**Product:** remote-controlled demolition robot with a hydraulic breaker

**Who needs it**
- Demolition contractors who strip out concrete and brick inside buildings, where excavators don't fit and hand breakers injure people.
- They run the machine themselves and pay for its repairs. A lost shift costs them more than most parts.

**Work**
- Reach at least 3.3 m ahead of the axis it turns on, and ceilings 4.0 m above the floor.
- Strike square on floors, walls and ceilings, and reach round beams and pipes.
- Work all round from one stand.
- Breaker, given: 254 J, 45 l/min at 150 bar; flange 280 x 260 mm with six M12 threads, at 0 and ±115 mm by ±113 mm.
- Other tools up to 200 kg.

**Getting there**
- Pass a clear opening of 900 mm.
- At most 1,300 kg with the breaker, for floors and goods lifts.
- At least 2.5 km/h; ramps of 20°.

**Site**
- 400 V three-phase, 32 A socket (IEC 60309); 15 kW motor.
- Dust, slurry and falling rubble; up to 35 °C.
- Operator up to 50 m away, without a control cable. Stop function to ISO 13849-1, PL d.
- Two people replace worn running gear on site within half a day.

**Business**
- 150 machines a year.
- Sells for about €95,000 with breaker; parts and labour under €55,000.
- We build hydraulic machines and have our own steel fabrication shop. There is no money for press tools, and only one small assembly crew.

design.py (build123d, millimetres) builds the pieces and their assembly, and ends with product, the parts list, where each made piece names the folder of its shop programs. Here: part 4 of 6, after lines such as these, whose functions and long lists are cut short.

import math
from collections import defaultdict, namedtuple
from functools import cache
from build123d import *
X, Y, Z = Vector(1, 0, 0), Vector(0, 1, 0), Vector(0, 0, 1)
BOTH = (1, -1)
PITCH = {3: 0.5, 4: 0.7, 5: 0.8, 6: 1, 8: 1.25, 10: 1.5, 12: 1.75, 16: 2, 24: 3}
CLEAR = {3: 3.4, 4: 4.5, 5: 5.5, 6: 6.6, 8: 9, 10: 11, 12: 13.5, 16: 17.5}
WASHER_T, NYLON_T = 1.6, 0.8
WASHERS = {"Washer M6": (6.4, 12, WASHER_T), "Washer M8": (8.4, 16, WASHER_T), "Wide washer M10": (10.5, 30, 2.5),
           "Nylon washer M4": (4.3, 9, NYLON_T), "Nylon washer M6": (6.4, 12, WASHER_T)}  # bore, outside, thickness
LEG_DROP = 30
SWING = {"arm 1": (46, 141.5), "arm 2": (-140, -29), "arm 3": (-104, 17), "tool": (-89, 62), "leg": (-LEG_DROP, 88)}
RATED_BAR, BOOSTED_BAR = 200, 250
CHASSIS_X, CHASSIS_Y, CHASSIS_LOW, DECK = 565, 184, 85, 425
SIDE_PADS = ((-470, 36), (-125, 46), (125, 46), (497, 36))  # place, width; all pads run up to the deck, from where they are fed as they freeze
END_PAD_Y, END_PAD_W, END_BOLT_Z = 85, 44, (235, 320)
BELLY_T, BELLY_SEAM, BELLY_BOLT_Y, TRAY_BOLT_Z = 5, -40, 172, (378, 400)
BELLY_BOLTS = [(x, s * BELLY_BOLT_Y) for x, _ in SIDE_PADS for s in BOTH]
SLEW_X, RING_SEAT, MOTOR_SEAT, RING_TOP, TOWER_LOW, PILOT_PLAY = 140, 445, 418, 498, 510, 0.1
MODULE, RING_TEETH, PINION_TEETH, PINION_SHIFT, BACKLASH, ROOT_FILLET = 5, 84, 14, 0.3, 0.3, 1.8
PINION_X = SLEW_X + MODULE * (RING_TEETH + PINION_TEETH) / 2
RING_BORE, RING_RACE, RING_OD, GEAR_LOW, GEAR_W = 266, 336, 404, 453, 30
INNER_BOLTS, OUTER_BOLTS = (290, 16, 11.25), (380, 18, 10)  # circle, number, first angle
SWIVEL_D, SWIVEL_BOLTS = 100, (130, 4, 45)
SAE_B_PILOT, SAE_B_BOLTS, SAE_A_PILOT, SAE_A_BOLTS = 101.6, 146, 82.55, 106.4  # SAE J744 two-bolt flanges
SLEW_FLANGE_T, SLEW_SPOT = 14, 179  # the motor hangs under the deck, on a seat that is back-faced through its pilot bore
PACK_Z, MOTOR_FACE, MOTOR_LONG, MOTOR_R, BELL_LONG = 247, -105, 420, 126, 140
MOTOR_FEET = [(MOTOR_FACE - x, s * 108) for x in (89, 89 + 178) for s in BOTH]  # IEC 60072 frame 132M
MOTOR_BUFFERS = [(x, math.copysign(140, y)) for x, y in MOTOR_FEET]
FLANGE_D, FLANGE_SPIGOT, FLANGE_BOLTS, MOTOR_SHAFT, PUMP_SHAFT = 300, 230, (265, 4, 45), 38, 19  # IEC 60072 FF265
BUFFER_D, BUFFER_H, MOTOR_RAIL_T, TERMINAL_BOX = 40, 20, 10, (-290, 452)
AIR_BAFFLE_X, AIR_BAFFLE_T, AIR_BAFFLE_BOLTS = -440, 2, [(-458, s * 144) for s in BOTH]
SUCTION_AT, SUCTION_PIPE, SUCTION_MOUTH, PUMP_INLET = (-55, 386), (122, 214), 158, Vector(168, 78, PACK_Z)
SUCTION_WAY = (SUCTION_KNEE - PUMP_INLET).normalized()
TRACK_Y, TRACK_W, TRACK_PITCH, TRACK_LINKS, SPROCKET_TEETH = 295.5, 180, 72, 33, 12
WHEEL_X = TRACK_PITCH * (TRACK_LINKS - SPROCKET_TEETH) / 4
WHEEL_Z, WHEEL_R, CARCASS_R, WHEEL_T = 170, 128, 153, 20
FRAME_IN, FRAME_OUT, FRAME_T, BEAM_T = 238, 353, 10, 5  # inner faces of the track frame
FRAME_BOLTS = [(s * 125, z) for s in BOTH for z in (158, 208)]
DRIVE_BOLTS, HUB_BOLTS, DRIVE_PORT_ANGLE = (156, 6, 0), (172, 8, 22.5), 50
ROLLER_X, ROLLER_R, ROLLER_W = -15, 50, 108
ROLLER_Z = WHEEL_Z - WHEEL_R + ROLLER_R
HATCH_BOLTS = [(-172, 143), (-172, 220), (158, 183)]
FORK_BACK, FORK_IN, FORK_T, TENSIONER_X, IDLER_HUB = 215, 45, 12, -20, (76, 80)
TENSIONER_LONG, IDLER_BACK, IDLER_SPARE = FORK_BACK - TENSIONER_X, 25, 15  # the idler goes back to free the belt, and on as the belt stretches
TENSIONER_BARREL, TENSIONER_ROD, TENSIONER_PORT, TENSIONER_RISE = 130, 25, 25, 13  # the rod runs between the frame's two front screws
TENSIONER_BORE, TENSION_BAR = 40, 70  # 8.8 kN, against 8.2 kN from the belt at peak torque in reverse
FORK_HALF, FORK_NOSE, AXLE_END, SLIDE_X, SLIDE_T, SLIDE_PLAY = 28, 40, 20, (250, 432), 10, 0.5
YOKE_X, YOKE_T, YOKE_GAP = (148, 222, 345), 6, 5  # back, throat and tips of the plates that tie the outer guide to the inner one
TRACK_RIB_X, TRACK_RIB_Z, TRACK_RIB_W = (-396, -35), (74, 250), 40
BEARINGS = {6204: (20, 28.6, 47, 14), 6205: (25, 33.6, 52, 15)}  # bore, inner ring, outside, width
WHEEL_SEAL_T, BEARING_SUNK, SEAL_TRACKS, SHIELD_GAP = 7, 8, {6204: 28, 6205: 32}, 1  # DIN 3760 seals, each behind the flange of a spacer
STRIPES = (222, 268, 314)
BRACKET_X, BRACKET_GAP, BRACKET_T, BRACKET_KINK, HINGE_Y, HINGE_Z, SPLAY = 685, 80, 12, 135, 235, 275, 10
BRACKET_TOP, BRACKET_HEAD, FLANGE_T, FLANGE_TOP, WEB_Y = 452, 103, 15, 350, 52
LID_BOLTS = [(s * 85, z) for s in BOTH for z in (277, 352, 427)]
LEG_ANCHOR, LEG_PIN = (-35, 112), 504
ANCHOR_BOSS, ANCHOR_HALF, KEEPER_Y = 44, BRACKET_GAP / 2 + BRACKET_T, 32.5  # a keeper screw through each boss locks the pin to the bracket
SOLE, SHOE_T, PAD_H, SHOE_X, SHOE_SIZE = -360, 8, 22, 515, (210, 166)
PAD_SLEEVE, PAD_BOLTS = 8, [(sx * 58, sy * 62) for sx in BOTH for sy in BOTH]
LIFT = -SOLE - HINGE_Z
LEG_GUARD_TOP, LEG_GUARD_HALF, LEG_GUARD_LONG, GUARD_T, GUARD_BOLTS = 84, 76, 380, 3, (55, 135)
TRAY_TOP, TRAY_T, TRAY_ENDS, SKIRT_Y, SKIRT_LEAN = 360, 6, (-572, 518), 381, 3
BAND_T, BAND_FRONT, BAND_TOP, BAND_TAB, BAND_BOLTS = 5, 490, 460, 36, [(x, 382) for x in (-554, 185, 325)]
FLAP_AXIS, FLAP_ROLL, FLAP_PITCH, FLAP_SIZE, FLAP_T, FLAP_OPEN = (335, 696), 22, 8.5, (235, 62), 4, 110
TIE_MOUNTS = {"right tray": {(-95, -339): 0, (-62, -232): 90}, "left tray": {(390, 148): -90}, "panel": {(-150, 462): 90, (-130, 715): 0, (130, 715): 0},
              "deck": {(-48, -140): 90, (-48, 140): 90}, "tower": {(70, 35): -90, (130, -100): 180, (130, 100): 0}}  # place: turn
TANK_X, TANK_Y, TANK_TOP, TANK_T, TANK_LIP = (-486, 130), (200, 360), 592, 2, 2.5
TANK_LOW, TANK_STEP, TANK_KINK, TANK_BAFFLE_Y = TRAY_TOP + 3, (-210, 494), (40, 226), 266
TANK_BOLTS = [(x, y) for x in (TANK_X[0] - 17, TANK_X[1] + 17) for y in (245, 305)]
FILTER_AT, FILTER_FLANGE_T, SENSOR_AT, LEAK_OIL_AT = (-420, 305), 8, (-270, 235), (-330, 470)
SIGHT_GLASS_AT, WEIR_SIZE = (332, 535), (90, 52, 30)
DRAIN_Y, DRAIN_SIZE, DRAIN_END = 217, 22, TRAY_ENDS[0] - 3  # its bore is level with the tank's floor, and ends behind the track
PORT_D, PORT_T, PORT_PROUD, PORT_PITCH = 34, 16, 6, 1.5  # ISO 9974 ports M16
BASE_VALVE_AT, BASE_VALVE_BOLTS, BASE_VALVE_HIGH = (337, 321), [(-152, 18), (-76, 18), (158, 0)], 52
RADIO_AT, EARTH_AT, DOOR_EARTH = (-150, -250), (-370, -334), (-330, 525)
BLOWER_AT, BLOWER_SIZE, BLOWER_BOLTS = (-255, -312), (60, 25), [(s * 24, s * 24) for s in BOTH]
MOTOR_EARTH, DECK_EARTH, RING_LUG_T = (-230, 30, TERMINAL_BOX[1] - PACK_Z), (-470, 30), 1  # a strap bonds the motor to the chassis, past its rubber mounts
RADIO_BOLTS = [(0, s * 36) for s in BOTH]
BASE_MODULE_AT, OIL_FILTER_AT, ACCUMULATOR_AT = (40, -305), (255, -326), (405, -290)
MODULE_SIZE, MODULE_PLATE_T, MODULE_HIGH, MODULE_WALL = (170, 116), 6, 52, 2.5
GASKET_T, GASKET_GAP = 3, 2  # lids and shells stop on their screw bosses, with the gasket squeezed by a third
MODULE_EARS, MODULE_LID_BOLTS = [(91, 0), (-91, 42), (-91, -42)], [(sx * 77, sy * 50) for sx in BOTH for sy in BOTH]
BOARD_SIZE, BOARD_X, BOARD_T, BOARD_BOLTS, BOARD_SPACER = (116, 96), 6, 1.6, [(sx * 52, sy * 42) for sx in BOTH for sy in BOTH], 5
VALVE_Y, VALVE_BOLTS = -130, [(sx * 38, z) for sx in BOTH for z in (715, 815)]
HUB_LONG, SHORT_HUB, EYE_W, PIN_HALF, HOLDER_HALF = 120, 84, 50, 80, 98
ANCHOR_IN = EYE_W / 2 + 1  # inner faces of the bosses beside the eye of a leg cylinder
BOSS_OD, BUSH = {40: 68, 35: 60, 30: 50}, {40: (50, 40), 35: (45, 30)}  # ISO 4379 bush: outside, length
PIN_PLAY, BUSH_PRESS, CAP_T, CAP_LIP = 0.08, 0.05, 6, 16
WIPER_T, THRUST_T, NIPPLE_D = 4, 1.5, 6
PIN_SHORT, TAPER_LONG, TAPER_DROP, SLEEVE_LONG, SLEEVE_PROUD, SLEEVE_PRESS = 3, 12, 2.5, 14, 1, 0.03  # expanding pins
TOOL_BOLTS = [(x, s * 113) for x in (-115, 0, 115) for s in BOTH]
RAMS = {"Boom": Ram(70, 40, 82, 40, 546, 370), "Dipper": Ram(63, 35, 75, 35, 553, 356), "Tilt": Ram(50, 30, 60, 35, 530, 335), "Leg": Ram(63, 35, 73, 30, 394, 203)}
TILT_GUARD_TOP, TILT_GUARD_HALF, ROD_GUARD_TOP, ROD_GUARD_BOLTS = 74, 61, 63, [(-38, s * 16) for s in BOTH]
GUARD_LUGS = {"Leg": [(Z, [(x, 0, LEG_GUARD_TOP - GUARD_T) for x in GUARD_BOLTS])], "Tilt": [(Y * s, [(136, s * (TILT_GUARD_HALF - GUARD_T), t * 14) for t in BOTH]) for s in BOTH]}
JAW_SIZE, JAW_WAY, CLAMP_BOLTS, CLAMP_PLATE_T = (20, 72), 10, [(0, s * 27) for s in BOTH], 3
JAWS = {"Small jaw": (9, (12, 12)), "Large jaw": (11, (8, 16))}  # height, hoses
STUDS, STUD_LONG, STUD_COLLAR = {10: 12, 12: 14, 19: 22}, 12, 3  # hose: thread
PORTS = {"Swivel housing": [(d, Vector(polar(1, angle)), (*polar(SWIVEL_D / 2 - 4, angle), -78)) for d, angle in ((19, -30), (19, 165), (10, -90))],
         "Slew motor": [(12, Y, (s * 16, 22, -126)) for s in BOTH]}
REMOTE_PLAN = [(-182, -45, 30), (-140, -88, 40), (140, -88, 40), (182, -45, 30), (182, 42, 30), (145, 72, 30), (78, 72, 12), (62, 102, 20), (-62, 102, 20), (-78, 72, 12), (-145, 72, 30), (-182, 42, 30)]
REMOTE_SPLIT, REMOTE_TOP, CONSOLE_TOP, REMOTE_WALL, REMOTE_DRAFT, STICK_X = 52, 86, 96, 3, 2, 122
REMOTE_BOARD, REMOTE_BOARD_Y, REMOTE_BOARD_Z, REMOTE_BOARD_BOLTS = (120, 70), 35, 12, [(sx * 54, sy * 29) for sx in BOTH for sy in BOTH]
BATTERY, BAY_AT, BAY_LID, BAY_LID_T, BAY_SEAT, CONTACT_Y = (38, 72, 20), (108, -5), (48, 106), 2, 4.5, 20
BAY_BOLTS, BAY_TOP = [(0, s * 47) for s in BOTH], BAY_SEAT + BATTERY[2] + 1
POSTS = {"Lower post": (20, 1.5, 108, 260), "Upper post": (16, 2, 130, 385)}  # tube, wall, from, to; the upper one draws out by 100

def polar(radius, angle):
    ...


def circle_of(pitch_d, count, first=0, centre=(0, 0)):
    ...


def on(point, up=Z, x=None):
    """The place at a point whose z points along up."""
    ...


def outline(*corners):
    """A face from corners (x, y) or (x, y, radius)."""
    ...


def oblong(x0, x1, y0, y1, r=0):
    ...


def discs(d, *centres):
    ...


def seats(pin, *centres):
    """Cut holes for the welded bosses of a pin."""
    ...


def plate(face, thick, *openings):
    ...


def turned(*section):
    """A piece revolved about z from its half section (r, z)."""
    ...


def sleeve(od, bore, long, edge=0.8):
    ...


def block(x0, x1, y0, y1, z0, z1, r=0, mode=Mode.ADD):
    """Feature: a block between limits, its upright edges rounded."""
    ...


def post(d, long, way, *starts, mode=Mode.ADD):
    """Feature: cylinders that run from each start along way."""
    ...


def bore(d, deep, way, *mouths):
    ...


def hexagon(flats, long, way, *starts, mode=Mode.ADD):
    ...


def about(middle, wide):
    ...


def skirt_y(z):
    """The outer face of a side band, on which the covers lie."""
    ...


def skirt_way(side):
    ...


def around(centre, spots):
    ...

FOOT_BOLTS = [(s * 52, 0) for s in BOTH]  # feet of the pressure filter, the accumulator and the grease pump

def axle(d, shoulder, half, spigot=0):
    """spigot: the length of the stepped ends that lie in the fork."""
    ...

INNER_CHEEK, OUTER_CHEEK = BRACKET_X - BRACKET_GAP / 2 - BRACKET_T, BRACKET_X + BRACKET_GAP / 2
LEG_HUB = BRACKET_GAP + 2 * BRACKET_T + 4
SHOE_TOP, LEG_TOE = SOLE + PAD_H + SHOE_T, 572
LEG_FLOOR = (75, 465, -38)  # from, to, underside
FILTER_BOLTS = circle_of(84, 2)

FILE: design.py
@cache
def make_joystick():
    with BuildPart() as stick:
        add(turned((0, -40), (20, -40), (20, 0), (38, 0), (38, 5), (31, 6), (30, 12), (25, 13), (24, 19), (19, 20), (18, 26), (13, 28), (15, 48), (19, 52), (18, 98), (17, 112, 5), (0, 112)))
        for s in BOTH:
            block(s * 1, s * 12, -7, 7, 112, 116, 2)  # top switches
        block(-5, 5, -22, -12, 66, 94, 2)  # thumb switch
        post(5, 6, Z, *circle_of(69, 4, 45))  # screws of the boot
    return stick.part


@cache
def make_joystick_nut():
    return sleeve(50, 40, 6, 0.5)


@cache
def make_remote_knob():
    return turned((0, -22), (5, -22), (5, 0), (9, 0), (8, 18, 2), (0, 18))


@cache
def make_knob_nut():
    return plate(outline(*circle_of(16, 6)), 3, discs(10, (0, 0)))


@cache
def make_remote_vent():
    with BuildPart() as vent:
        add(turned((0, -10), (6, -10), (6, 0), (8, 0), (8, 7, 2), (0, 7)))
        hexagon(17, 3, Z, (0, 0, 0))
    return vent.part


@cache
def make_vent_nut():
    return plate(outline(*circle_of(17, 6)), 3, discs(12, (0, 0)))


@cache
def make_display():
    with BuildPart() as display:
        block(-56, 56, -34, 34, 0, 2, 4)
        block(-40, 40, -23, 23, -12, 0)
        block(-32, 32, -29, 29, 1.4, 2, mode=Mode.SUBTRACT)
        with Locations((0, 0, 2)), GridLocations(88, 15, 2, 4):
            Box(11, 9, 3)  # keys
    return display.part


@cache
def make_remote_battery():
    return plate(oblong(*about(0, BATTERY[0]), *about(0, BATTERY[1]), 2), BATTERY[2])


@cache
def make_battery_contacts():
    with BuildPart() as contacts:
        block(-16, 16, -33, 33, -1, 0, 3)
        post(14, 9, Z, (0, CONTACT_Y, 0))
    return contacts.part


@cache
def make_battery_lid():
    return plate(oblong(*about(0, BAY_LID[0]), *about(0, BAY_LID[1]), 3), BAY_LID_T, discs(CLEAR[3], *BAY_BOLTS))


@cache
def make_insert_m3():
    return turned((1.5, -6), (2, -6), (2, 0), (1.5, 0))


@cache
def make_remote_gasket():
    plan = outline(*REMOTE_PLAN)
    return plate(plan, GASKET_T, Face(plan.outer_wire().offset_2d(-REMOTE_WALL - 1)))


@cache
def make_remote_switch():
    return turned((0, -24), (6, -24), (6, 0), (15, 0), (15, 9, 2), (10, 16), (3.5, 18), (3.5, 38), (10, 38), (10, 44, 2), (0, 44))


@cache
def make_switch_nut():
    return plate(outline(*circle_of(18, 6)), 3, discs(12, (0, 0)))


@cache
def make_remote_board():
    return plate(oblong(-REMOTE_BOARD[0] / 2, REMOTE_BOARD[0] / 2, -REMOTE_BOARD[1] / 2, REMOTE_BOARD[1] / 2), BOARD_T, discs(3.2, *REMOTE_BOARD_BOLTS))


@cache
def make_nut(d):
    flats, high = {4: (7, 3.2), 12: (18, 10.8)}[d]
    return plate(outline(*circle_of(flats / math.cos(math.pi / 6), 6)), high, discs(d, (0, 0)))


@cache
def make_lock_nut_m8():
    with BuildPart() as nut:
        hexagon(13, 6.8, Z, (0, 0, 0))
        post(12.2, 9.2, Z, (0, 0, 0))
        bore(8, 9.2, Z, (0, 0, 0))
    return nut.part


@cache
def make_tapping_screw(d, long):
    return turned((0, -long), (d / 2, -long), (d / 2, 0), (0.95 * d, 0), (0.95 * d, 0.7 * d, 0.4 * d), (0, 0.7 * d))


# ---------------------------------------------------------------- list of pieces
S355, S235, DC01, PIN_STEEL = "structural steel S355", "mild steel S235", "steel DC01", "alloy steel 42CrMo4"
ORANGE, GREY, LIGHT, BLACK, YELLOW, ZINC = "#e0501c paint", "#4a4948 paint", "#a3a39e paint", "#1e1e20 paint", "#dcb912 paint", "zinc steel"
PIECES, PLACES, BODIES, JOINS, JOINTS, LOOPS, COUPLES, DRIVES = {}, defaultdict(list), defaultdict(list, base=[]), [], [], [], [], []


def made(material, finish, *names):
    PIECES.update({name: {"folder": name.lower().replace(" ", "_"), "material": material, "finish": finish} for name in names})


def bought(name, what, material, finish, grams, *threads):
    PIECES[name] = {"bought": what, "material": material, "finish": finish, "grams": grams, **({"threads": sum(threads, [])} if threads else {})}


def thread(d, long, way, *mouths, male=False, pitch=None):
    return [{"male": male, "d": d, "pitch": pitch or PITCH[d], "from": list(Vector(p)), "to": list(Vector(p) + way * long)} for p in mouths]


def port_threads(piece):
    return [thread(STUDS[d], STUD_LONG + 2, -way, p, pitch=PORT_PITCH) for d, way, p in PORTS[piece]]


made("ductile iron", GREY, "Chassis")
made(S355, GREY, "Belly plate", "Belly hatch", "Track plate", "Track rib", "Slide rail", "Left track beam", "Right track beam", "Sprocket guard", "Track bulkhead", "Track spacer", "Idler disc", "Idler hub", "Fork arm", "Fork back",
     "Rear cheek", "Front inner cheek", "Front outer cheek", "Bracket flange", "Bracket web", "Bracket rib", "Bracket floor", "Leg hub", "Leg", "Leg floor", "Leg toe", "Leg boss", "Tower floor", "Tower cheek", "Tower brace",
     "Ring flange", "Holder cheek", "Holder tube", "Adapter cheek", "Adapter plate", "Lock block", "Anchor boss", "Guide yoke", "Valve tie", "Valve gusset", "Panel rib", "Stay foot", "Well plate")
made(S355, GREY, "Left tray", "Right tray", "Motor rail", "Shoe", "Rear panel", "Holder lug", "Cable holder", "Leg guard", "Tilt guard", "Rod guard")
made(S235, GREY, "Side band", "Band tab", "Cage stub", "Track hatch", "Bracket lid", "Hoop", "Hoop foot", "Grille lug", "Cage hoop", "Lamp rail", "Cage post",
     "Left roof", "Right roof", "Tower skirt", "Valve bracket", "Module bracket", "Tank floor", "Suction port", "Filter flange", "Tank port", "Drain spout", "Stay", "Stay tie", "Cover lug")
made(DC01, GREY, "Tank hood", "Tank side", "Tank rear", "Tank front", "Tank baffle", "Tank weir", "Air baffle", "Grille", "Valve guard", "Lamp guard")
made(DC01, LIGHT, "Cabinet shell", "Cabinet rear", "Cabinet front")
made(S235, LIGHT, "Mounting plate", "Door frame", "Cabinet door")
made("foam", "black foam", "Door gasket", "Remote gasket", "Module gasket", "Harness seal")  # closed-cell EPDM
made("acetal (POM)", "black plastic", *JAWS)
made(S355, ORANGE, "First arm side", "First arm web", "Clamp pad", "Second arm side", "Second arm top", "Second arm floor", "Tail doubler", "Eye doubler", "Nose doubler", "Coupler bracket",
     "Rocker", "Rocker tie", "Push link side", "Push link face")
made("structural steel S690QL", ORANGE, "Third arm side", "Third arm top", "Third arm floor")  # may see 320 MPa at 250 bar; welded to each other with matching wire
made(S235, BLACK, "Coupler shield")
made(S235, ZINC, "Pinion washer", "Torque tab", "Clamp plate", "Clamp nut")
made("wear steel 450 HB", BLACK, "Sprocket")
made("steel C45", "blackened steel", "Track roller", "Roller axle", "Idler axle")
made("case-hardening steel 16MnCr5", "blackened steel", "Slew pinion")
made(PIN_STEEL, "blackened steel", "Anchor pin")
made(PIN_STEEL, ZINC, "Lock pin")
made("ASA", "#e0501c plastic", "Left cover", "Right cover")
made("ASA", "#555556 plastic", "Nose cover")
made("PC-ABS", "#f06018 plastic", "Remote top")
made("PC-ABS", "#2a2a2c plastic", "Remote tub")
made("PC-ABS V0", "#3c4044 plastic", "Module lid")
made("aluminium 5052-H32", "black anodised aluminium", "Module plate", "Waist plate", *POSTS, "Yoke plate", "Shoulder hook", "Battery lid")
made("aluminium 5052-H32", ORANGE, "Cover flap")
made("FR4", "green", "Control board", "Remote board")

MOTOR = "induction motor IEC 132 B35, 15 kW, 2900 rpm, 400 V 28 A"
PUMP = "load-sensing axial piston pump 18 cm3 with power limiter and shuttle valve, 52 l/min, 250 bar, SAE A"
RING = "sealed four-point ball slewing ring 336, 84 hardened outer teeth of module 5"
SLEW_MOTOR = "orbital hydraulic motor 160 cm3 with spring brake and crossover relief valves, 400 N m, SAE B, splined shaft"
SWIVEL = "three-way oil swivel with slip ring, 250 bar, 6 x 10 A"
TRACK_MOTOR = "hydraulic wheel motor 200 cm3 with spring brake, 560 N m"
TENSIONER = f"single-acting hydraulic cylinder {TENSIONER_BORE}/{TENSIONER_ROD} x {IDLER_BACK + IDLER_SPARE} with extended rod"
FAN = "axial fan 225 mm with DC motor, 24 V 60 W"
BREAKER = "hydraulic breaker, percussion cylinder of 254 J, 45 l/min, 150 bar, with 50 mm moil point"
SWITCH = "main switch 3-pole 400 V 40 A, single-hole mounting, with extension shaft and lockable grip"
LAMP = "LED work lamp 24 V 18 W"
STOP = "mushroom stop button 22 mm with ring nut, latching, 2 NC, 24 V 6 A, IP65"
STICK = "two-axis Hall joystick 3.3 V with two top switches and a thumb switch"
VENT = "pressure-compensating vent M12 x 1.5, IP68, with its nut"
KNOB = "panel-sealed potentiometer 10k with knob"
TOGGLE = "toggle switch with sealing boot, 24 V 3 A"
FLAP_HINGE = f"torque hinge 40 mm, 0.6 N m, with stops at 0 and {FLAP_OPEN} degrees"
GLAND = "cable gland M25 with lock nut"
COUPLER = "flat-face coupling ISO 16028 12.5 with bulkhead nut, 250 bar"
GREASE_COUPLER = "flat-face coupling ISO 16028 6.3 with bulkhead nut and hose ends DN4 and DN6, 300 bar"
bought("Rubber buffer", "rubber buffer mount 40 x 20 M8, two tapped holes", "rubber NR", "black rubber", 60, thread(8, 9.5, Z, (0, 0, 0)), thread(8, 9.5, -Z, (0, 0, BUFFER_H)))
bought("Motor", MOTOR, "aluminium", GREY, 58000, thread(6, 12, -Z, MOTOR_EARTH))
bought("Motor rotor", MOTOR, "steel", "steel", 21000)
bought("Jaw coupling", "flexible jaw coupling size 38, keyed bores 38 and 19", "aluminium", "aluminium", 1100)
bought("Bell housing", "bell housing FF265 to SAE A", "aluminium", "aluminium", 3200, thread(10, 18, -X, *[(BELL_LONG, s * SAE_A_BOLTS / 2, 0) for s in BOTH]))
bought("Pump", PUMP, "cast iron", BLACK, 11000)
bought("Pump rotor", PUMP, "steel", "steel", 1900)
bought("Slew inner ring", RING, "steel", "blackened steel", 12000)
bought("Slew outer ring", RING, "steel", "blackened steel", 14000, thread(12, 24, -Z, *[(*p, RING_TOP - RING_SEAT) for p in circle_of(*OUTER_BOLTS)]))
bought("Slew motor", SLEW_MOTOR, "cast iron", BLACK, 12000, *port_threads("Slew motor"))
bought("Slew shaft", SLEW_MOTOR, "steel", "steel", 1800, thread(8, 20, -Z, (0, 0, GEAR_LOW + GEAR_W + 1 - MOTOR_SEAT)))
bought("Swivel housing", SWIVEL, "steel", YELLOW, 4500, *port_threads("Swivel housing"))
bought("Swivel spindle", SWIVEL, "steel", YELLOW, 5500)
bought("Track motor", TRACK_MOTOR, "cast iron", BLACK, 11000, thread(10, 16, Z, *circle_of(*DRIVE_BOLTS)))
bought("Track hub", TRACK_MOTOR, "cast iron", BLACK, 10000, thread(10, 16, -Z, *[(*p, TRACK_Y - WHEEL_T / 2 - FRAME_IN) for p in circle_of(*HUB_BOLTS)]))
bought("Rubber track", "steel-corded rubber track belt 180 x 72 x 33", "rubber NR", "black rubber", 24000)
bought("Track tensioner", TENSIONER, "steel", BLACK, 1250, thread(12, 20, X, (0, 0, 0)))
bought("Tensioner rod", TENSIONER, "steel, hard chromed", "chrome", 740, thread(12, 20, -X, (TENSIONER_LONG, 0, 0)))
bought("Reflector", "self-adhesive reflector 34 x 80", "PVC", "#ff5a20 plastic", 2)
bought("Foot pad", "rubber outrigger pad 186 x 166 x 22 with four moulded-in flanged steel bushes", "rubber NR", "black rubber", 790)
bought("Return filter", "tank-top return filter with fill-through cap, breather and flange O-ring, 60 l/min", "aluminium", "aluminium", 900)
bought("Suction hose", "wire-reinforced oil suction hose, 90 degree elbow, bore 35", "rubber NBR", "black rubber", 260)
bought("Hose clip", "worm-drive hose clip 32 to 50, DIN 3017", "stainless steel", "stainless steel", 25)
bought("Grease nipple", "cone grease nipple M6, DIN 71412", "steel", ZINC, 3, thread(NIPPLE_D, 5.5, -Z, (0, 0, 0), male=True))
bought("Floor plug", "rubber blanking plug 28", "rubber EPDM", "black rubber", 9)
bought("Hinge bracket", FLAP_HINGE, "zinc", BLACK, 35)
bought("Hinge leaf", FLAP_HINGE, "zinc", BLACK, 35)
bought("Door hinge", "screw-on cabinet hinge 52 x 60, cranked", "zinc", ZINC, 85)
PORT_THREAD = thread(16, PORT_T, -Z, (0, 0, 0), male=True, pitch=PORT_PITCH)
bought("Oil sensor", "oil level and temperature switch with seal, 24 V", "brass", "brass", 120, PORT_THREAD)
bought("Drain plug", "magnetic screw plug M16 x 1.5 with seal", "steel", ZINC, 45, PORT_THREAD)
bought("Sight glass", "screw-in oil sight glass M16 x 1.5 with seal", "brass", "brass", 30, PORT_THREAD)
bought("Leak oil union", "straight hose union M16 x 1.5 with seal", "steel", ZINC, 45, PORT_THREAD)
for size, grams in zip(STUDS, (50, 75, 230)):
    bought(f"Hose union {size}", f"straight hose union M{STUDS[size]} x 1.5 with seal", "steel", ZINC, grams, thread(STUDS[size], STUD_LONG, -Z, (0, 0, 0), male=True, pitch=PORT_PITCH))
bought("Base valve block", f"proportional valve block, 7 sections, with relief valve and two {TENSION_BAR} bar outlets behind a check valve and a release screw, 24 V, 250 bar", "cast iron", "blackened steel", 13000)
bought("Arm valve block", "proportional valve block, 5 sections with port relief valves and pressure sensor, 24 V, 250 bar", "cast iron", "blackened steel", 20000, thread(8, 16, -Y, *[(x, 0, z) for x, z in VALVE_BOLTS]))
bought("Pressure filter", "pressure filter with two outlets, 60 l/min, 280 bar", "steel", "blackened steel", 2600)
bought("Accumulator", "diaphragm accumulator 0.5 l, 210 bar, charged to 65 bar", "steel", BLACK, 2500)
bought("Oil cooler", "oil cooler 5 kW, 60 l/min", "aluminium", BLACK, 4200)
bought("Fan frame", FAN, "PA6-GF30", "black plastic", 900)
bought("Fan rotor", FAN, "PA6-GF30", "black plastic", 300)
bought("Grease pump", "breaker grease pump with 500 g cartridge, 24 V 20 W", "aluminium", GREY, 2200)
bought("Stop button", STOP, "PA6", "red plastic", 50, thread(22, 12.5, -Z, (0, 0, -0.5), male=True, pitch=1.5))
bought("Button nut", STOP, "PA6", "grey plastic", 4, thread(22, 6, Z, (0, 0, 0), pitch=1.5))
bought("Circuit breaker", "motor circuit breaker 3-pole 400 V 32 A, temperature-compensated to 60 C, set to 28 A", "PA6", "light grey plastic", 400)
bought("Contactor", "safety contactor pair, 2 x 3-pole in series, 400 V 32 A, electronic coils 24 V 0.1 A, with mirror contacts", "PA6", "grey plastic", 1100)
bought("Safety relay", "two-channel safety relay with monitored reset and feedback loop, 24 V, 4 NO 6 A", "PA6", "yellow plastic", 190)
bought("Soft starter", "soft starter 400 V 15 kW with bypass contacts and phase monitor, all-insulated", "PA6", "dark grey plastic", 600)
bought("Power supply", "fused power supply 400 V to 24 V 300 W, 12.5 A up to 60 C, 94% efficient, three outputs fused at 6 A", "aluminium", "aluminium", 900)
bought("Heat sink", "extruded heat sink 230 x 92 x 36, 0.35 K/W at 2 m/s", "aluminium", "black anodised aluminium", 720)
bought("Cabinet blower", "radial blower 60 x 25, 24 V 2 W, with two M4 inserts", "PBT-GF30", "black plastic", 60, thread(4, 10, -Z, *BLOWER_BOLTS))
bought("Mains plug", "industrial plug IEC 60309, 3P+E, 400 V 32 A", "PA6", "red plastic", 240)
bought("Mains terminals", "feed-through terminals, 4 x 10 mm2, 690 V 57 A", "PA6", "grey plastic", 120)
bought("Tie mount", "screw-on cable tie mount", "PA6", "black plastic", 3)
bought("Earth terminal", "earth terminal block 4 x 10 mm2", "brass", "brass", 120, thread(6, 12, Z, (0, 0, 0)))
bought("Main switch", SWITCH, "PA6", "grey plastic", 180, thread(22, 14, Z, (0, 0, 0), male=True, pitch=1.5))
bought("Switch handle", SWITCH, "PA6", "red plastic", 50, thread(22, 14, Z, (0, 0, 0), pitch=1.5))
bought("Cable gland", GLAND, "PA6", "black plastic", 20, thread(25, 10, -Z, (0, 0, 0), male=True, pitch=1.5))
bought("Gland nut", GLAND, "PA6", "black plastic", 4, thread(25, 5, Z, (0, 0, 0), pitch=1.5))
bought("Panel grommet", "rubber grommet 28 x 21", "rubber EPDM", "black rubber", 4)
bought("Cabinet grommet", "sealing rubber grommet 20 x 10", "rubber EPDM", "black rubber", 3)
bought("Cable clamp", "split cable clamp with ribbed bore, 17 mm", "PP", "black plastic", 30)
bought("Radio module", "Bluetooth class 1 to CAN radio module with PL d stop receiver, two stop relays and a reset relay, 24 V 3 W", "PA6", "black plastic", 110)
bought("Stop transmitter", "PL d radio stop transmitter, two channels, 7.2 V 0.2 W", "PA6", "black plastic", 20)
bought("Board spacer", "spacer sleeve 3.2 x 6 x 5", "PA6", "white plastic", 0.1)
bought("Cover washer", "shoulder washer 6.4 x 18 x 1.6 with a 9 x 3.4 collar", "steel", ZINC, 4)
bought("Wide washer M10", "wide washer ISO 7093 M10", "steel", ZINC, 12)
bought("Earth stud", "weld stud M4 x 8, ISO 13918 PT", S235, "steel", 0.7, thread(4, 6, Z, (0, 0, 2), male=True))
PIECES.update({name: {"bought": what} for name, what in {"Nut M4": "ISO4032 M4", "Nut M12": "ISO4032 M12", "Lock nut M8": "ISO7040 M8", "Washer M6": "ISO7089 M6", "Washer M8": "ISO7089 M8",
                                                         "Nylon washer M4": "NYLON M4", "Nylon washer M6": "NYLON M6", "Insert M3": "INSERT M3x6"}.items()})
bought("Tube plug", "ribbed rubber plug for tube 22 x 2.5", "rubber EPDM", "black rubber", 4)
bought("Post plug", "ribbed rubber plug for tube 16 x 2", "rubber EPDM", "black rubber", 2)
bought("Work lamp", LAMP, "aluminium", BLACK, 550, thread(8, 16, -Z, (0, 0, 0)))
bought("Lamp lens", LAMP, "PC", "#e6e6f0 plastic", 40)
bought("Quick coupler", COUPLER, "steel", ZINC, 620, thread(22, 16, -Z, (0, 0, -4), male=True, pitch=1.5))
bought("Coupler nut", COUPLER, "steel", ZINC, 25, thread(22, 8, Z, (0, 0, 0), pitch=1.5))
bought("Grease coupler", GREASE_COUPLER, "steel", ZINC, 280, thread(16, 14, -Z, (0, 0, -4), male=True, pitch=1.5))
bought("Grease coupler nut", GREASE_COUPLER, "steel", ZINC, 10, thread(16, 6, Z, (0, 0, 0), pitch=1.5))
bought("Breaker", BREAKER, "cast iron", YELLOW, 121000, thread(12, 18, Z, *TOOL_BOLTS))
bought("Chisel", BREAKER, "steel", "blackened steel", 5500)
bought("Cotter clip", "R-clip 4 mm for a 25 mm pin", "spring steel", ZINC, 24)
PIECES["Cotter clip"]["flexible"] = True
bought("Post clamp", "twist-lock collet clamp for telescopic tubes 20 and 16", "PA6-GF30", "black plastic", 40)
bought("Shoulder pad", "foam sleeve 26 x 12", "foam", "black foam", 15)
bought("Joystick", STICK, "PA6", "black plastic", 220, thread(40, 14, -Z, (0, 0, -0.5), male=True, pitch=1.5))
bought("Joystick nut", STICK, "PA6", "black plastic", 6, thread(40, 6, Z, (0, 0, 0), pitch=1.5))
bought("Remote knob", KNOB, "PA6", "black plastic", 14, thread(10, 8, -Z, (0, 0, -0.5), male=True, pitch=0.75))
bought("Remote vent", VENT, "brass", "chrome", 12, thread(12, 9, -Z, (0, 0, -1), male=True, pitch=1.5))
bought("Vent nut", VENT, "brass", "chrome", 2, thread(12, 3, Z, (0, 0, 0), pitch=1.5))
bought("Knob nut", KNOB, "brass", "brass", 2, thread(10, 3, Z, (0, 0, 0), pitch=0.75))
bought("Remote switch", TOGGLE, "PA6", "black plastic", 25, thread(12, 8, -Z, (0, 0, -0.5), male=True, pitch=0.75))
bought("Switch nut", TOGGLE, "brass", "brass", 2, thread(12, 3, Z, (0, 0, 0), pitch=0.75))
bought("Battery contacts", "sealed plate with three spring contacts, 2 A", "PBT-GF30", "black plastic", 5)
bought("Display", "colour display 3.2 inch with eight keys, 3.3 V", "PC", "#8c9094 plastic", 60)
bought("Remote battery", "lithium-ion pack 7.2 V 2.25 Ah with protection and thermistor", "ABS", "blue plastic", 100)
for kind, (barrel_grams, rod_grams) in {"Boom": (9200, 6200), "Dipper": (7600, 4900), "Tilt": (5400, 4700), "Leg": (5600, 3500)}.items():
    unit = "hydraulic cylinder {0.bore}/{0.rod} x {0.stroke} with load-holding valve, greased and sealed eyes for {0.pin} mm pins, 250 bar".format(RAMS[kind])
    lugs = [thread(8, 16, -way, *mouths) for way, mouths in GUARD_LUGS.get(kind, ())]
    bought(f"{kind} barrel", unit, "steel", LIGHT, barrel_grams, *lugs)
    bought(f"{kind} rod", unit, "steel, hard chromed", "chrome", rod_grams, *([thread(8, 16, -Z, *[(*p, ROD_GUARD_TOP - GUARD_T) for p in ROD_GUARD_BOLTS])] if kind == "Tilt" else []))

# ---------------------------------------------------------------- places, joins and order
class Rig:
    """A sub-assembly: its frame, the body that it moves with, and the steps that build it."""

    def __init__(self, name, frame, body, steps=None):
        self.name, self.frame, self.body, self.steps = name, frame, body, [] if steps is None else steps

    def at(self, place=Location(), body=None, frame=None):
        """The same sub-assembly, seen from another frame or for another body."""
        return Rig(self.name, (frame or self.frame) * place, body or self.body, self.steps)

    @staticmethod
    def of(copy):
        """The frame and the body of a copy that has been placed."""
        piece, _, number = copy.rpartition("-")
        return Rig(piece, PLACES[piece][int(number) - 1], next(body for body, copies in BODIES.items() if copy in copies))

    def point(self, *p):
        return list((self.frame * Pos(*p)).position)

    def way(self, v):
        return [round(c, 6) for c in (self.frame * Pos(v)).position - self.frame.position]

    def place(self, piece, spot=Location()):
        PLACES[piece].append(self.frame * spot)
        BODIES[self.body].append(copy := f"{piece}-{len(PLACES[piece])}")
        return copy

    def step(self, copies, way, travel, then=()):
        """then: further moves on the way out."""
        moves = {"path": [self.way(v) for v in (way * travel, *then)]} if then else {"from": self.way(way), "travel": travel}
        self.steps.append({"put": copies, **(moves if self.steps else {})})

    def put(self, piece, spot=Location(), way=None, travel=300, then=(), **joins):
        """Fits one copy, which comes from way, or along its own z."""
        copy = self.place(piece, spot)
        self.step([copy], way or Plane(spot).z_dir, travel, then)
        JOINS.extend([copy, other, kind] for kind, others in joins.items() for other in ([others] if isinstance(others, str) else others))
        return copy

    def unit(self, fixed, moving, body, spot, way, travel=300, shift=Location(), then=()):
        """Fits a bought unit whose second part moves with body."""
        pair = [self.place(fixed, spot), self.at(body=body).place(moving, spot * shift)]
        self.step(pair, way, travel, then)
        return pair

    def screws(self, standard, d, long, way, *heads, then=()):
        name = {"ISO4762": "Cap screw", "ISO4017": "Hexagon bolt", "ISO7380": "Button screw"}[standard] + f" M{d}x{long}"
        PIECES[name] = {"bought": f"{standard} M{d}x{long}"}
        self.step([self.place(name, on(p, way)) for p in heads], Vector(way), long + 5, then)

    def smalls(self, name, way, *seats, travel=20, then=()):
        """Fits nuts, washers or sleeves of one kind."""
        self.step([self.place(name, on(p, way)) for p in seats], Vector(way), travel, then)

    def tie_mounts(self, where, inward=0):
        """inward: how much nearer the middle they come in."""
        for at, turn in TIE_MOUNTS[where].items():
            then = [X * -math.copysign(inward, at[0]), Z * 450] if inward else ()
            self.put("Tie mount", Pos(*at) * Rot(0, 0, turn), travel=15 if inward else 450, then=then)
            self.screws("ISO4762", 5, 10, Z, (*at, 4), then=then)

    def mount(self, other, way, travel, then=()):
        self.steps.append({"group": other.name, "steps": other.steps})
        self.step(["@" + other.name], way, travel, then)

    def hinge(self, name, moves, at, axis, span=None):
        JOINTS.append({"name": name, "type": "hinge", "on": self.body, "moves": moves, "at": self.point(*at), "axis": self.way(axis), **({"range": [round(a, 1) for a in span]} if span else {})})

    def bosses(self, owner, d, at, inner, outer, plates):
        """A pair of bosses, welded through the two side plates."""
        name = f"{owner} boss {d}x{outer - inner}"
        made(S355, ORANGE if owner == "Arm" else GREY, name)
        for s, side in zip(BOTH, plates):
            self.put(name, on((at[0], s * inner, at[1]), Y * s), travel=80, weld=side)

    def hub(self, d, at, plates, nipple, long=HUB_LONG):
        """nipple: the way that its grease hole points."""
        made(S355, ORANGE, name := f"Arm hub {d}x{long}")
        return self.put(name, on((at[0], -long / 2, at[1]), Y, nipple), travel=160, weld=plates)

    def bushes(self, d, hub, long=HUB_LONG):
        """Equips a hub: a bush, a wiper and a thrust washer at each end, and a nipple that greases the room between the bushes."""
        od, wide = BUSH[d]
        bought(bush := f"Bush {d}", f"bronze bush with grease grooves {d} x {od} x {wide}, ISO 4379", "phosphor bronze", "bronze", {35: 160, 40: 240}[d])
        bought(wiper := f"Wiper {d}", f"pivot pin wiper, metal-cased lip seal {d} x {od} x {WIPER_T}", "rubber NBR", "black rubber", 5)
        bought(washer := f"Thrust washer {d}", f"bronze thrust washer {d} x {BOSS_OD[d] - 2} x {THRUST_T}", "phosphor bronze", "bronze", {35: 22, 40: 28}[d])
        own = self.at(Pos(0, 0, long / 2), frame=Rig.of(hub).frame)
        for s in BOTH:
            own.put(bush, on(Z * s * (long / 2 - WIPER_T - 1 - wide), Z * s), travel=60, press=hub)
            own.put(wiper, on(Z * s * (long / 2 - WIPER_T - 1), Z * s), travel=20, press=hub)
            own.put(washer, on(Z * s * long / 2, Z * s), travel=20)
        own.put("Grease nipple", on(X * BOSS_OD[d] / 2, X), travel=20)

    def pin(self, d, at, half, side=1, beyond=10):
        """An expanding pin through a fork, with a sleeve, cap and screw at each end."""
        made(PIN_STEEL, "blackened steel", name := f"Pin {d}x{2 * half}")
        made(S235, "blackened steel", cap := f"Pin cap {d}")
        bought(taper := f"Taper sleeve {d}", f"slit taper sleeve for a {d} mm expanding pin", "steel", ZINC, round(0.6 * d))
        middle = Vector(at[0], 0, at[1])
        pin = self.put(name, on(middle, Y * side), travel=2 * half + beyond)
        for way in (Y, -Y):
            mouth = Vector(self.point(middle + way * half))
            boss = min((copy for copy in BODIES[self.body] if " boss" in copy), key=lambda copy: (Rig.of(copy).frame.position - mouth).length)
            self.put(taper, on(middle + way * half, way), travel=20, press=[pin, boss])
            self.put(cap, on(middle + way * (half + SLEEVE_PROUD), way), travel=20)
            self.screws("ISO4017", 12, 25, way, middle + way * (half + SLEEVE_PROUD + CAP_T))

    def jaws(self, name, stack, then=()):
        """Stacks the jaws of a hose clamp on its hoses, and gives the stack's height."""
        z, CLAMPS[name] = 0, []
        for jaw, turn in stack:
            z += JAWS[jaw][0]
            self.put(jaw, on((0, 0, z), -Z, X * -turn), Z, 20, then)
            upper = self.put(jaw, on((0, 0, z), Z, X * turn), Z, 20, then)
            CLAMPS[name] += [{"by": upper, "at": self.point(0, s * JAW_WAY, z), "along": self.way(X), "after": upper} for s in BOTH]
            z += JAWS[jaw][0]
        return z

    def bearings(self, size, half, wheel, axle, body):
        wide = BEARINGS[size][3]
        made("steel C45", ZINC, spacer := f"Axle spacer {size}")
        bought(seal := f"Wheel seal {size}", f"radial shaft seal with dust lip, DIN 3760 AS {SEAL_TRACKS[size]} x {BEARINGS[size][2]} x {WHEEL_SEAL_T}", "rubber NBR", "black rubber", 12)
        for ring in ("inner", "outer"):
            PIECES[f"Bearing {size} {ring} ring"] = {"bought": f"BEARING {size}"}
        for s in BOTH:
            rings = self.unit(f"Bearing {size} inner ring", f"Bearing {size} outer ring", body, on((0, 0, s * (half - BEARING_SUNK - wide)), Z * s), Z * s, 50)
            JOINS.extend([[rings[0], axle, "press"], [rings[1], wheel, "press"]])
            self.at(body=body).put(seal, on((0, 0, s * (half - WHEEL_SEAL_T)), Z * s), travel=30, press=wheel)
            self.put(spacer, on((0, 0, s * (half - BEARING_SUNK)), Z * s), travel=30)


def upright(y, thick, side=1):
    """The place of a plate, drawn in x and z, whose inner face is at y on that side."""
    return on((0, side * (y + thick / 2) + thick / 2, 0), -Y)


def across(x, y=0, z=0):
    """The place of a plate, drawn in y and z, whose rear face is at x."""
    return on((x, y, z), X)


def swung(at, angle):
    """The frame of a link that is pinned at (x, z) and raised by angle."""
    return Pos(at[0], 0, at[1]) * Rot(0, -angle, 0)


def flat(place, at=(0, 0)):
    p = (place * Pos(at[0], 0, at[1])).position
    return p.X, p.Z


def heading(a, b):
    return math.degrees(math.atan2(b[1] - a[1], b[0] - a[0]))


def drive(joint, by, rated, speed, peak=None, brake=True):
    DRIVES.append({"joint": joint, "by": by, "rated": rated, "peak": peak or rated * BOOSTED_BAR / RATED_BAR, "speed": speed, "brake": brake})


def driven_hinge(rig, name, at, swing, drawn, pair, speed):
    """A hinge that a cylinder turns. It is rated at the mean torque of the pulling stroke, and the load-holding valve stands as its brake"""
    ram = RAMS[pair[0].split()[0]]
    work = RATED_BAR / 10 * math.pi / 4 * (ram.bore ** 2 - ram.rod ** 2) * ram.stroke / 1000
    rig.hinge(name, name, (at[0], 0, at[1]), -Y, [angle - drawn for angle in swing])
    drive(name, pair, work / math.radians(swing[1] - swing[0]) // 100 * 100, speed)


def cylinder(rig, name, kind, anchor, eye, link, way, travel=500, then=()):
    """Fits a cylinder between a pin of rig and a pin of the body link, both given in rig's frame."""
    ram, long = RAMS[kind], math.dist(anchor, eye)
    own = rig.at(swung(anchor, heading(anchor, eye)), name + " barrel")
    pair = own.unit(kind + " barrel", kind + " rod", name + " rod", Location(), way, travel, Pos(long, 0, 0), then)
    rig.hinge(name + " swing", own.body, (anchor[0], 0, anchor[1]), -Y)
    JOINTS.append({"name": name + " stroke", "type": "slide", "on": own.body, "moves": name + " rod", "at": own.point(long, 0, 0), "axis": own.way(X), "range": [ram.closed - long, ram.closed + ram.stroke - long]})
    LOOPS.append({"between": [name + " rod", link], "at": own.point(long, 0, 0), "axis": own.way(Y)})
    return own, pair


def raised(spots, z):
    return [(*p, z) for p in spots]


MACHINE = Pos(0, 0, LIFT) * Rot(0, 0, -90)
robot = Rig("robot", MACHINE, "base")
FRAMES, CLAMPS, STOPS = {}, {}, []  # the frames in which hoses and wires are led, the ways through each hose clamp, and the stops of the flaps


def fit_slew_drive():
    robot.put("Chassis")
    robot.unit("Swivel housing", "Swivel spindle", "tower", Pos(SLEW_X, 0, RING_SEAT), Z)
    robot.screws("ISO4762", 10, 30, Z, *raised(circle_of(*SWIVEL_BOLTS, (SLEW_X, 0)), RING_SEAT + 12))
    motor = robot.unit("Slew motor", "Slew shaft", "slew pinion", Pos(PINION_X, 0, MOTOR_SEAT), -Z, 420)
    robot.screws("ISO4762", 12, 35, -Z, *[(PINION_X, s * SAE_B_BOLTS / 2, MOTOR_SEAT - SLEW_FLANGE_T) for s in BOTH])
    for piece, mouths in PORTS.items():
        for d, way, p in mouths:
            robot.at(frame=PLACES[piece][0]).put(f"Hose union {d}", on(p, way), travel=40, then=[-Z * 350])
    ring = robot.unit("Slew inner ring", "Slew outer ring", "tower", Pos(SLEW_X, 0, RING_SEAT), Z)
    robot.screws("ISO4762", 12, 70, Z, *raised(circle_of(*INNER_BOLTS, (SLEW_X, 0)), RING_SEAT + 48))
    shaft = robot.at(Pos(PINION_X, 0, GEAR_LOW - 2), "slew pinion")
    pinion = shaft.put("Slew pinion")
    shaft.put("Pinion washer", Pos(0, 0, GEAR_W + 4))
    shaft.screws("ISO4017", 8, 20, Z, (0, 0, GEAR_W + 8))
    robot.hinge("slew", "tower", (SLEW_X, 0, TOWER_LOW), Z)
    robot.hinge("slew pinion", "slew pinion", (PINION_X, 0, GEAR_LOW), Z)
    COUPLES.append({"follows": "slew pinion", "drive": "slew", "ratio": -RING_TEETH / PINION_TEETH, "between": [pinion, ring[1]]})
    drive("slew", motor, 2000, 36, 2400)


def fit_power_pack():
    pack = Rig("power pack", MACHINE, "base")
    pack.put("Belly plate", Pos(0, 0, CHASSIS_LOW - BELLY_T))
    pack.smalls("Rubber buffer", Z, *raised(MOTOR_BUFFERS, CHASSIS_LOW), travel=50)
    pack.screws("ISO4017", 8, 14, -Z, *raised(MOTOR_BUFFERS, CHASSIS_LOW - BELLY_T))
    seat = CHASSIS_LOW + BUFFER_H + MOTOR_RAIL_T
    for x, _ in MOTOR_FEET[::2]:
        pack.put("Motor rail", Pos(x, 0, seat - MOTOR_RAIL_T))
    pack.smalls("Washer M8", Z, *raised(MOTOR_BUFFERS, seat))
    pack.screws("ISO4762", 8, 20, Z, *raised(MOTOR_BUFFERS, seat + WASHER_T))
    line = pack.at(Pos(MOTOR_FACE, 0, PACK_Z))
    motor = line.unit("Motor", "Motor rotor", "motor shaft", Location(), Z)
    for s in BOTH:
        pack.screws("ISO4017", 10, 20, Z, *[(x, y, seat + 10) for x, y in MOTOR_FEET if s * y > 0], then=[Y * s * 100])
    line.at(body="motor shaft").put("Jaw coupling", way=X)
    line.put("Bell housing", way=X)
    for s in BOTH:
        line.smalls("Nut M12", -X, *[(-16, y, z) for y, z in circle_of(*FLANGE_BOLTS) if s * y > 0], travel=2, then=[Y * s * 120])
    line.screws("ISO4762", 12, 45, X, *[(14, *p) for p in circle_of(*FLANGE_BOLTS)])
    pump, _ = line.unit("Pump", "Pump rotor", "motor shaft", Pos(BELL_LONG, 0, 0), X)
    line.screws("ISO4762", 10, 30, X, *[(BELL_LONG + 12, s * SAE_A_BOLTS / 2, 0) for s in BOTH])
    line.hinge("pump motor", "motor shaft", (0, 0, 0), X)
    drive("pump motor", motor, 49, 17400, 110, False)
    pack.put("Air baffle", way=-X, travel=150)
    pack.screws("ISO7380", 6, 8, Z, *raised(AIR_BAFFLE_BOLTS, CHASSIS_LOW + AIR_BAFFLE_T))
    suction = Rig("suction line", MACHINE, "base")
    elbow = suction.put("Suction hose", clamp=[pump, "Suction port-1"])
    suction.put("Hose clip", on(PUMP_INLET + SUCTION_WAY * 10, SUCTION_WAY, Y), -SUCTION_WAY, 40, clamp=elbow)
    suction.put("Hose clip", on((SUCTION_AT[0], SUCTION_MOUTH - 8, SUCTION_AT[1]), -Y, -Z), Y, 40, clamp=elbow)
    pack.mount(suction, SUCTION_WAY, 45, [Z * 100])
    robot.mount(pack, -Z, 450)
    robot.screws("ISO4017", 8, 16, -Z, *raised(BELLY_BOLTS[:4], CHASSIS_LOW - BELLY_T))
    robot.screws("ISO4017", 6, 10, Z, Vector(MOTOR_FACE, 0, PACK_Z + RING_LUG_T) + MOTOR_EARTH, (*DECK_EARTH, DECK + RING_LUG_T))  # over the lugs of the strap, on bare metal


def fit_track(side, s):
    """A track unit goes on and comes off whole, with its belt, by the four screws behind its hatch."""
    track, out = Rig(side + " track unit", MACHINE, "base"), Y * s
    centred = lambda x, z: on((x, s * TRACK_Y, z), -Y)
    back = track.put("Track plate", upright(FRAME_IN - FRAME_T, FRAME_T, s))
    for x, z in FRAME_BOLTS:
        track.put("Track spacer", on((x, s * (FRAME_IN - FRAME_T), z), -out), travel=60, weld=back)
    ledge = lambda y, z, thick, t: on((0, s * y, z + thick / 2 - s * t * thick / 2), Z * s * t)  # of a flat piece that stands outward (t = 1) or inward from y
    rails = (WHEEL_Z + FORK_HALF + SLIDE_PLAY, WHEEL_Z - FORK_HALF - SLIDE_PLAY - SLIDE_T)
    casing = Rig(side + " track beam", MACHINE, "base")
    beam = casing.put(side.title() + " track beam")
    for rib, rail in zip(TRACK_RIB_Z, rails):
        track.put("Track rib", ledge(FRAME_IN - FRAME_T, rib, FRAME_T, -1), -out, 60, weld=back)
        track.put("Slide rail", ledge(FRAME_IN, rail, SLIDE_T, 1), out, 40, weld=back)
        casing.put("Slide rail", ledge(FRAME_OUT, rail, SLIDE_T, -1), -out, 40, weld=beam)
    for z in (rails[0] + SLIDE_T, rails[1] - YOKE_T):
        track.put("Guide yoke", Pos(0, s * TRACK_Y, z), out, weld=[back, beam])
    track.put("Track bulkhead", across(TENSIONER_X - 10, s * TRACK_Y, WHEEL_Z), out, weld=[back, beam])
    track.mount(casing, out, 300)
    JOINS.append([beam, back, "weld"])
    track.put("Sprocket guard", Pos(0, s * (FRAME_IN + FRAME_OUT + BEAM_T) / 2, WHEEL_Z), -X, 60, weld=[back, beam])
    motor = track.unit("Track motor", "Track hub", side + " sprocket", on((-WHEEL_X, s * FRAME_IN, WHEEL_Z), out), out)
    track.screws("ISO4762", 10, 25, -out, *[(x, s * (FRAME_IN - FRAME_T), z) for x, z in circle_of(*DRIVE_BOLTS, (-WHEEL_X, WHEEL_Z))])
    hub = track.at(on((-WHEEL_X, s * TRACK_Y, WHEEL_Z), out), side + " sprocket")
    sprocket = hub.put("Sprocket", Pos(0, 0, -WHEEL_T / 2))
    hub.screws("ISO4762", 10, 35, Z, *raised(circle_of(*HUB_BOLTS), WHEEL_T / 2))

    roller = Rig(side + " roller", MACHINE * centred(ROLLER_X, ROLLER_Z), "base")
    shell = roller.at(body=roller.name).put("Track roller")
    roller.bearings(6204, ROLLER_W / 2, shell, roller.put("Roller axle"), roller.name)
    track.mount(roller, -Z, 200)
    track.screws("ISO4017", 10, 20, out, (ROLLER_X, s * (FRAME_OUT + BEAM_T), ROLLER_Z))
    track.screws("ISO4762", 10, 25, -out, (ROLLER_X, s * (FRAME_IN - FRAME_T), ROLLER_Z))

    slider = track.at(body=side + " fork")
    idler = Rig(side + " idler", MACHINE * centred(WHEEL_X, WHEEL_Z), slider.body)
    shell = idler.at(body=idler.name).put("Idler hub")
    disc = idler.at(body=idler.name).put("Idler disc", Pos(0, 0, -WHEEL_T / 2), weld=shell)
    idler.bearings(6205, IDLER_HUB[1] / 2, shell, idler.put("Idler axle"), idler.name)
    fork = Rig(side + " fork", MACHINE * Pos(0, s * TRACK_Y, WHEEL_Z), slider.body)
    yoke = fork.put("Fork back", across(FORK_BACK))
    for t in BOTH:
        fork.put("Fork arm", upright(FORK_IN, FORK_T, t), X, weld=yoke)
    ram = fork.at(body="base").unit("Track tensioner", "Tensioner rod", slider.body, Pos(TENSIONER_X, 0, TENSIONER_RISE) * Rot(s * 90, 0, 0), -X)
    fork.screws("ISO4017", 12, 25, X, (FORK_BACK + FORK_T, 0, TENSIONER_RISE))
    fork.mount(idler, X, 250)
    track.mount(fork, X, 560)
    track.screws("ISO4017", 12, 25, -X, (TENSIONER_X - 10, s * TRACK_Y, WHEEL_Z + TENSIONER_RISE), then=[out * 100])
    for t in BOTH:
        seat = Vector(WHEEL_X, s * TRACK_Y + t * (FORK_IN + FORK_T), WHEEL_Z)
        slider.smalls("Wide washer M10", Y * t, seat)
        slider.screws("ISO4017", 10, 20, Y * t, seat + Y * t * WASHERS["Wide washer M10"][2])
    for x in STRIPES:
        track.put("Reflector", on((x, s * (FRAME_OUT + BEAM_T), WHEEL_Z + 4), out), travel=60, glue=beam)
    track.steps.append({"put": [belt := track.place("Rubber track", centred(0, WHEEL_Z))], "in_place": "wound"})  # an endless belt, levered on while the idler is back
    robot.mount(track, out, 300)
    robot.screws("ISO4762", 16, 80, out, *[(x, s * FRAME_IN, z) for x, z in FRAME_BOLTS])
    robot.put("Track hatch", upright(FRAME_OUT + BEAM_T, 3, s), out, 60)
    robot.screws("ISO7380", 5, 8, out, *[(x, s * (FRAME_OUT + BEAM_T + 3), z) for x, z in HATCH_BOLTS])
    JOINTS.append({"name": side + " tension", "type": "slide", "on": "base", "moves": slider.body, "at": fork.point(FORK_BACK, 0, 0), "axis": fork.way(X), "range": [-IDLER_BACK, 0]})
    push = round(TENSION_BAR / 10 * math.pi / 4 * TENSIONER_BORE ** 2, -2)
    drive(side + " tension", ram, push, 20, push)  # the check valve holds it, with the accumulator as its spring
    for rig, name, body, x, z in ((robot, " track", " sprocket", -WHEEL_X, WHEEL_Z), (slider, " idler", " idler", WHEEL_X, WHEEL_Z), (robot, " roller", " roller", ROLLER_X, ROLLER_Z)):
        rig.hinge(side + name, side + body, (x, s * TRACK_Y, z), Y)
    COUPLES.append({"follows": side + " idler", "drive": side + " track", "between": [disc, sprocket], "belt": belt})
    drive(side + " track", motor, 450, 345)


def fit_leg(name, root, side):
    """root: the bracket's frame at the hinge, x outward."""
    leg = Rig(name, root.frame * Rot(0, LEG_DROP, 0), name)
    shell = leg.put("Leg")
    leg.put("Leg floor", Pos(0, 0, LEG_FLOOR[2]), -Z, weld=shell)
    leg.bosses("Frame", 35, (0, 0), 56, 74, [shell, shell])
    for s in BOTH:
        leg.put("Leg boss", on((LEG_PIN, s * (EYE_W / 2 + 1), 0), Y * s), travel=80, weld=shell)
    level = leg.at(Rot(0, -LEG_DROP, 0))
    shoe = level.put("Shoe", Pos(SHOE_X, 0, SOLE + PAD_H), -Z, weld=shell)
    level.put("Leg toe", across(LEG_TOE, 0, SHOE_TOP), Z, weld=[shell, shoe])
    level.put("Foot pad", Pos(SHOE_X, 0, SOLE), -Z)
    level.screws("ISO4762", 8, 16, -Z, *raised(around((SHOE_X, 0), PAD_BOLTS), SOLE + PAD_H - PAD_SLEEVE))
    ram, pair = cylinder(root, name, "Leg", LEG_ANCHOR, polar(LEG_PIN, -LEG_DROP), name, Z, 200)
    anchor = root.at(swung(LEG_ANCHOR, 0))
    anchor.put("Anchor pin", on((0, 0, 0), Y * side, Z), travel=130)
    anchor.screws("ISO4762", 6, 45, Z, *[(0, s * KEEPER_Y, ANCHOR_BOSS / 2) for s in BOTH])
    ram.mount(leg, X, 650)
    root.at(body=name).pin(35, (0, 0), 74, side)
    root.at(Rot(0, LEG_DROP, 0), name).pin(30, (LEG_PIN, 0), 52, side)
    ram.put("Leg guard")
    ram.screws("ISO7380", 8, 16, Z, *[(x, 0, LEG_GUARD_TOP) for x in GUARD_BOLTS])
    driven_hinge(root, name, (0, 0), SWING["leg"], -LEG_DROP, pair, 28)  # 8 kN on the lowered foot

def fit_outriggers(end, turn, splay, cheeks):
    bracket = Rig(end + " bracket", MACHINE * Rot(0, 0, turn), "base")
    roots = [Pos(BRACKET_X, s * BRACKET_KINK, HINGE_Z) * Rot(0, 0, s * (90 - splay)) * Pos(HINGE_Y - BRACKET_KINK, 0, 0) for s in BOTH]
    flange = bracket.put("Bracket flange", across(CHASSIS_X))
    webs = [bracket.put("Bracket web", upright(WEB_Y - FLANGE_T / 2, FLANGE_T, s), X, weld=flange) for s in BOTH]
    plates = [bracket.put(cheeks[0], Pos(0 if splay else INNER_CHEEK - OUTER_CHEEK, 0, 0), X, weld=webs)]
    tie = bracket.put("Bracket floor", Pos(BRACKET_X, 0, 210), X, weld=plates)
    ribs = [bracket.put("Bracket rib", upright(WEB_Y - BRACKET_T / 2, BRACKET_T, s), X, weld=[*plates, tie]) for s in BOTH]
    roof = bracket.put("Bracket floor", Pos(BRACKET_X, 0, BRACKET_TOP - 20), X, weld=plates)
    plates.append(bracket.put(cheeks[1], way=X, weld=[tie, roof, *ribs]))
    hubs = [bracket.at(root).put("Leg hub", on((0, -LEG_HUB / 2, 0), Y, -Z), Y * -s, 150, weld=plates) for s, root in zip(BOTH, roots)]
    for root in roots:
        for s, cheek in zip(BOTH, plates if root.position.Y > 0 else plates[::-1]):
            bracket.at(root * swung(LEG_ANCHOR, 0)).put("Anchor boss", on(Y * s * ANCHOR_IN, Y * s, Z), travel=40, weld=cheek)
    for hub in hubs:
        bracket.bushes(35, hub, LEG_HUB)
    seat = robot.at(Rot(0, 0, turn))
    seat.mount(bracket, X, 200)
    seat.screws("ISO4762", 16, 40, X, *[(CHASSIS_X + FLANGE_T, s * END_PAD_Y, z) for s in BOTH for z in END_BOLT_Z])
    for s, root in zip(BOTH, roots):
        fit_leg(f"{end} {'left' if (s > 0) == (turn == 0) else 'right'} leg", seat.at(root), -s)
    seat.put("Bracket lid", way=X)
    seat.screws("ISO7380", 8, 16, X, *[(OUTER_CHEEK + BRACKET_T + GUARD_T, *p) for p in LID_BOLTS])


def fit_module(rig, name):
    """A control module without its lid, which follows the wiring."""
    module = FRAMES[name] = Rig(name, rig.frame, rig.body)
    floor, bolts = module.put("Module plate"), around((BOARD_X, 0), BOARD_BOLTS)
    gasket = module.put("Module gasket", Pos(0, 0, MODULE_PLATE_T), travel=20, glue=floor)
    module.put("Harness seal", across(-MODULE_SIZE[0] / 2 - 3, 0, MODULE_PLATE_T + GASKET_GAP), Z, 30, glue=gasket)
    module.step([module.place("Board spacer", Pos(*p, MODULE_PLATE_T)) for p in bolts], Z, 20)
    module.put("Control board", Pos(BOARD_X, 0, MODULE_PLATE_T + BOARD_SPACER), travel=40)
    module.screws("ISO4762", 3, 12, Z, *raised(bolts, MODULE_PLATE_T + BOARD_SPACER + BOARD_T))
    rig.mount(module, Z, 250)
    rig.screws("ISO4762", 5, 12, Z, *raised(MODULE_EARS, MODULE_PLATE_T))


def fit_stop_button(rig, spot, wall):
    rig.put("Stop button", spot, travel=70)
    rig.at(spot).put("Button nut", Pos(0, 0, -wall - 6), -Z, 45)


def fit_trays():
    for side, s in (("Left", 1), ("Right", -1)):
        shelf = Rig(side.lower() + " shelf", MACHINE, "base")
        sheet = shelf.put(side + " tray")
        for x, z in BAND_BOLTS:
            shelf.put("Band tab", on(Vector(x, s * skirt_y(z), z) - skirt_way(s) * BAND_T, -skirt_way(s), Z), Z, 40, weld=sheet)
        robot.mount(shelf, Y * s, 300)
        robot.screws("ISO4017", 8, 20, Y * s, *[(x, s * (CHASSIS_Y + TRAY_T), z) for x, _ in SIDE_PADS for z in TRAY_BOLT_Z])
    robot.at(Pos(0, 0, TRAY_TOP)).tie_mounts("right tray")
    robot.at(on((0, CHASSIS_Y + TRAY_T, 0), Y, Z)).tie_mounts("left tray")
    tank = Rig("tank", MACHINE, "base")
    floor = tank.put("Tank floor", Pos(0, 0, TRAY_TOP))
    rear = tank.put("Tank rear", across(TANK_X[0]), Z, weld=floor)
    tank.put("Tank baffle", upright(TANK_BAFFLE_Y, TANK_T), Z, weld=[floor, rear])
    front = tank.put("Tank front", way=-Y, weld=[floor, rear])
    tank.put("Tank weir", weld=[floor, front])
    wall = tank.put("Tank side", upright(TANK_Y[1] - TANK_T, TANK_T), Y, weld=[floor, rear, front])
    hood = tank.put("Tank hood", weld=[rear, front, wall])
    tank.put("Suction port", on((SUCTION_AT[0], SUCTION_PIPE[1], SUCTION_AT[1]), -Y), weld=front)
    drain = DRAIN_END, DRAIN_Y, TRAY_TOP + DRAIN_SIZE / 2
    tank.put("Drain spout", on(drain, X), -X, 40, weld=[rear, floor])
    mouths = {"Sight glass": (on((TANK_X[0] - PORT_PROUD, *SIGHT_GLASS_AT), -X), rear)}
    mouths["Leak oil union"] = on((LEAK_OIL_AT[0], TANK_Y[0] - PORT_PROUD, LEAK_OIL_AT[1]), -Y), front
    mouths["Oil sensor"] = Pos(*SENSOR_AT, TANK_TOP + PORT_PROUD), hood
    for mouth, sheet in mouths.values():
        tank.put("Tank port", mouth * Pos(0, 0, -PORT_T), weld=sheet)
    tank.put("Filter flange", Pos(*FILTER_AT, TANK_TOP), weld=hood)
    tank.put("Return filter", Pos(*FILTER_AT, TANK_TOP + FILTER_FLANGE_T))
    tank.screws("ISO4762", 6, 14, Z, *raised(around(FILTER_AT, FILTER_BOLTS), TANK_TOP + FILTER_FLANGE_T + 7))
    for name, (mouth, _) in mouths.items():
        tank.put(name, mouth)
    tank.put("Drain plug", on(drain, -X), travel=30)
    robot.mount(tank, Y, 120, [Z * 50, Y * 200])
    robot.screws("ISO7380", 6, 10, Z, *raised(TANK_BOLTS, TANK_LOW))
    robot.put("Base valve block", Pos(*BASE_VALVE_AT, TRAY_TOP))
    robot.screws("ISO4762", 8, 60, Z, *raised(around(BASE_VALVE_AT, BASE_VALVE_BOLTS), TRAY_TOP + BASE_VALVE_HIGH))
    robot.put("Pressure filter", Pos(*OIL_FILTER_AT, TRAY_TOP) * Rot(0, 0, 180))
    store = Rig("accumulator", MACHINE, "base")  # takes its hoses on the bench
    store.put("Accumulator", Pos(*ACCUMULATOR_AT, TRAY_TOP))
    robot.mount(store, Z, 300)
    for at in (OIL_FILTER_AT, ACCUMULATOR_AT):
        robot.screws("ISO7380", 6, 12, Z, *raised(around(at, FOOT_BOLTS), TRAY_TOP + 5))
    robot.put("Radio module", Pos(*RADIO_AT, TRAY_TOP))
    robot.screws("ISO4762", 4, 10, Z, *raised(around(RADIO_AT, RADIO_BOLTS), TRAY_TOP + 4))
    fit_module(robot.at(Pos(*BASE_MODULE_AT, TRAY_TOP)), "base module")
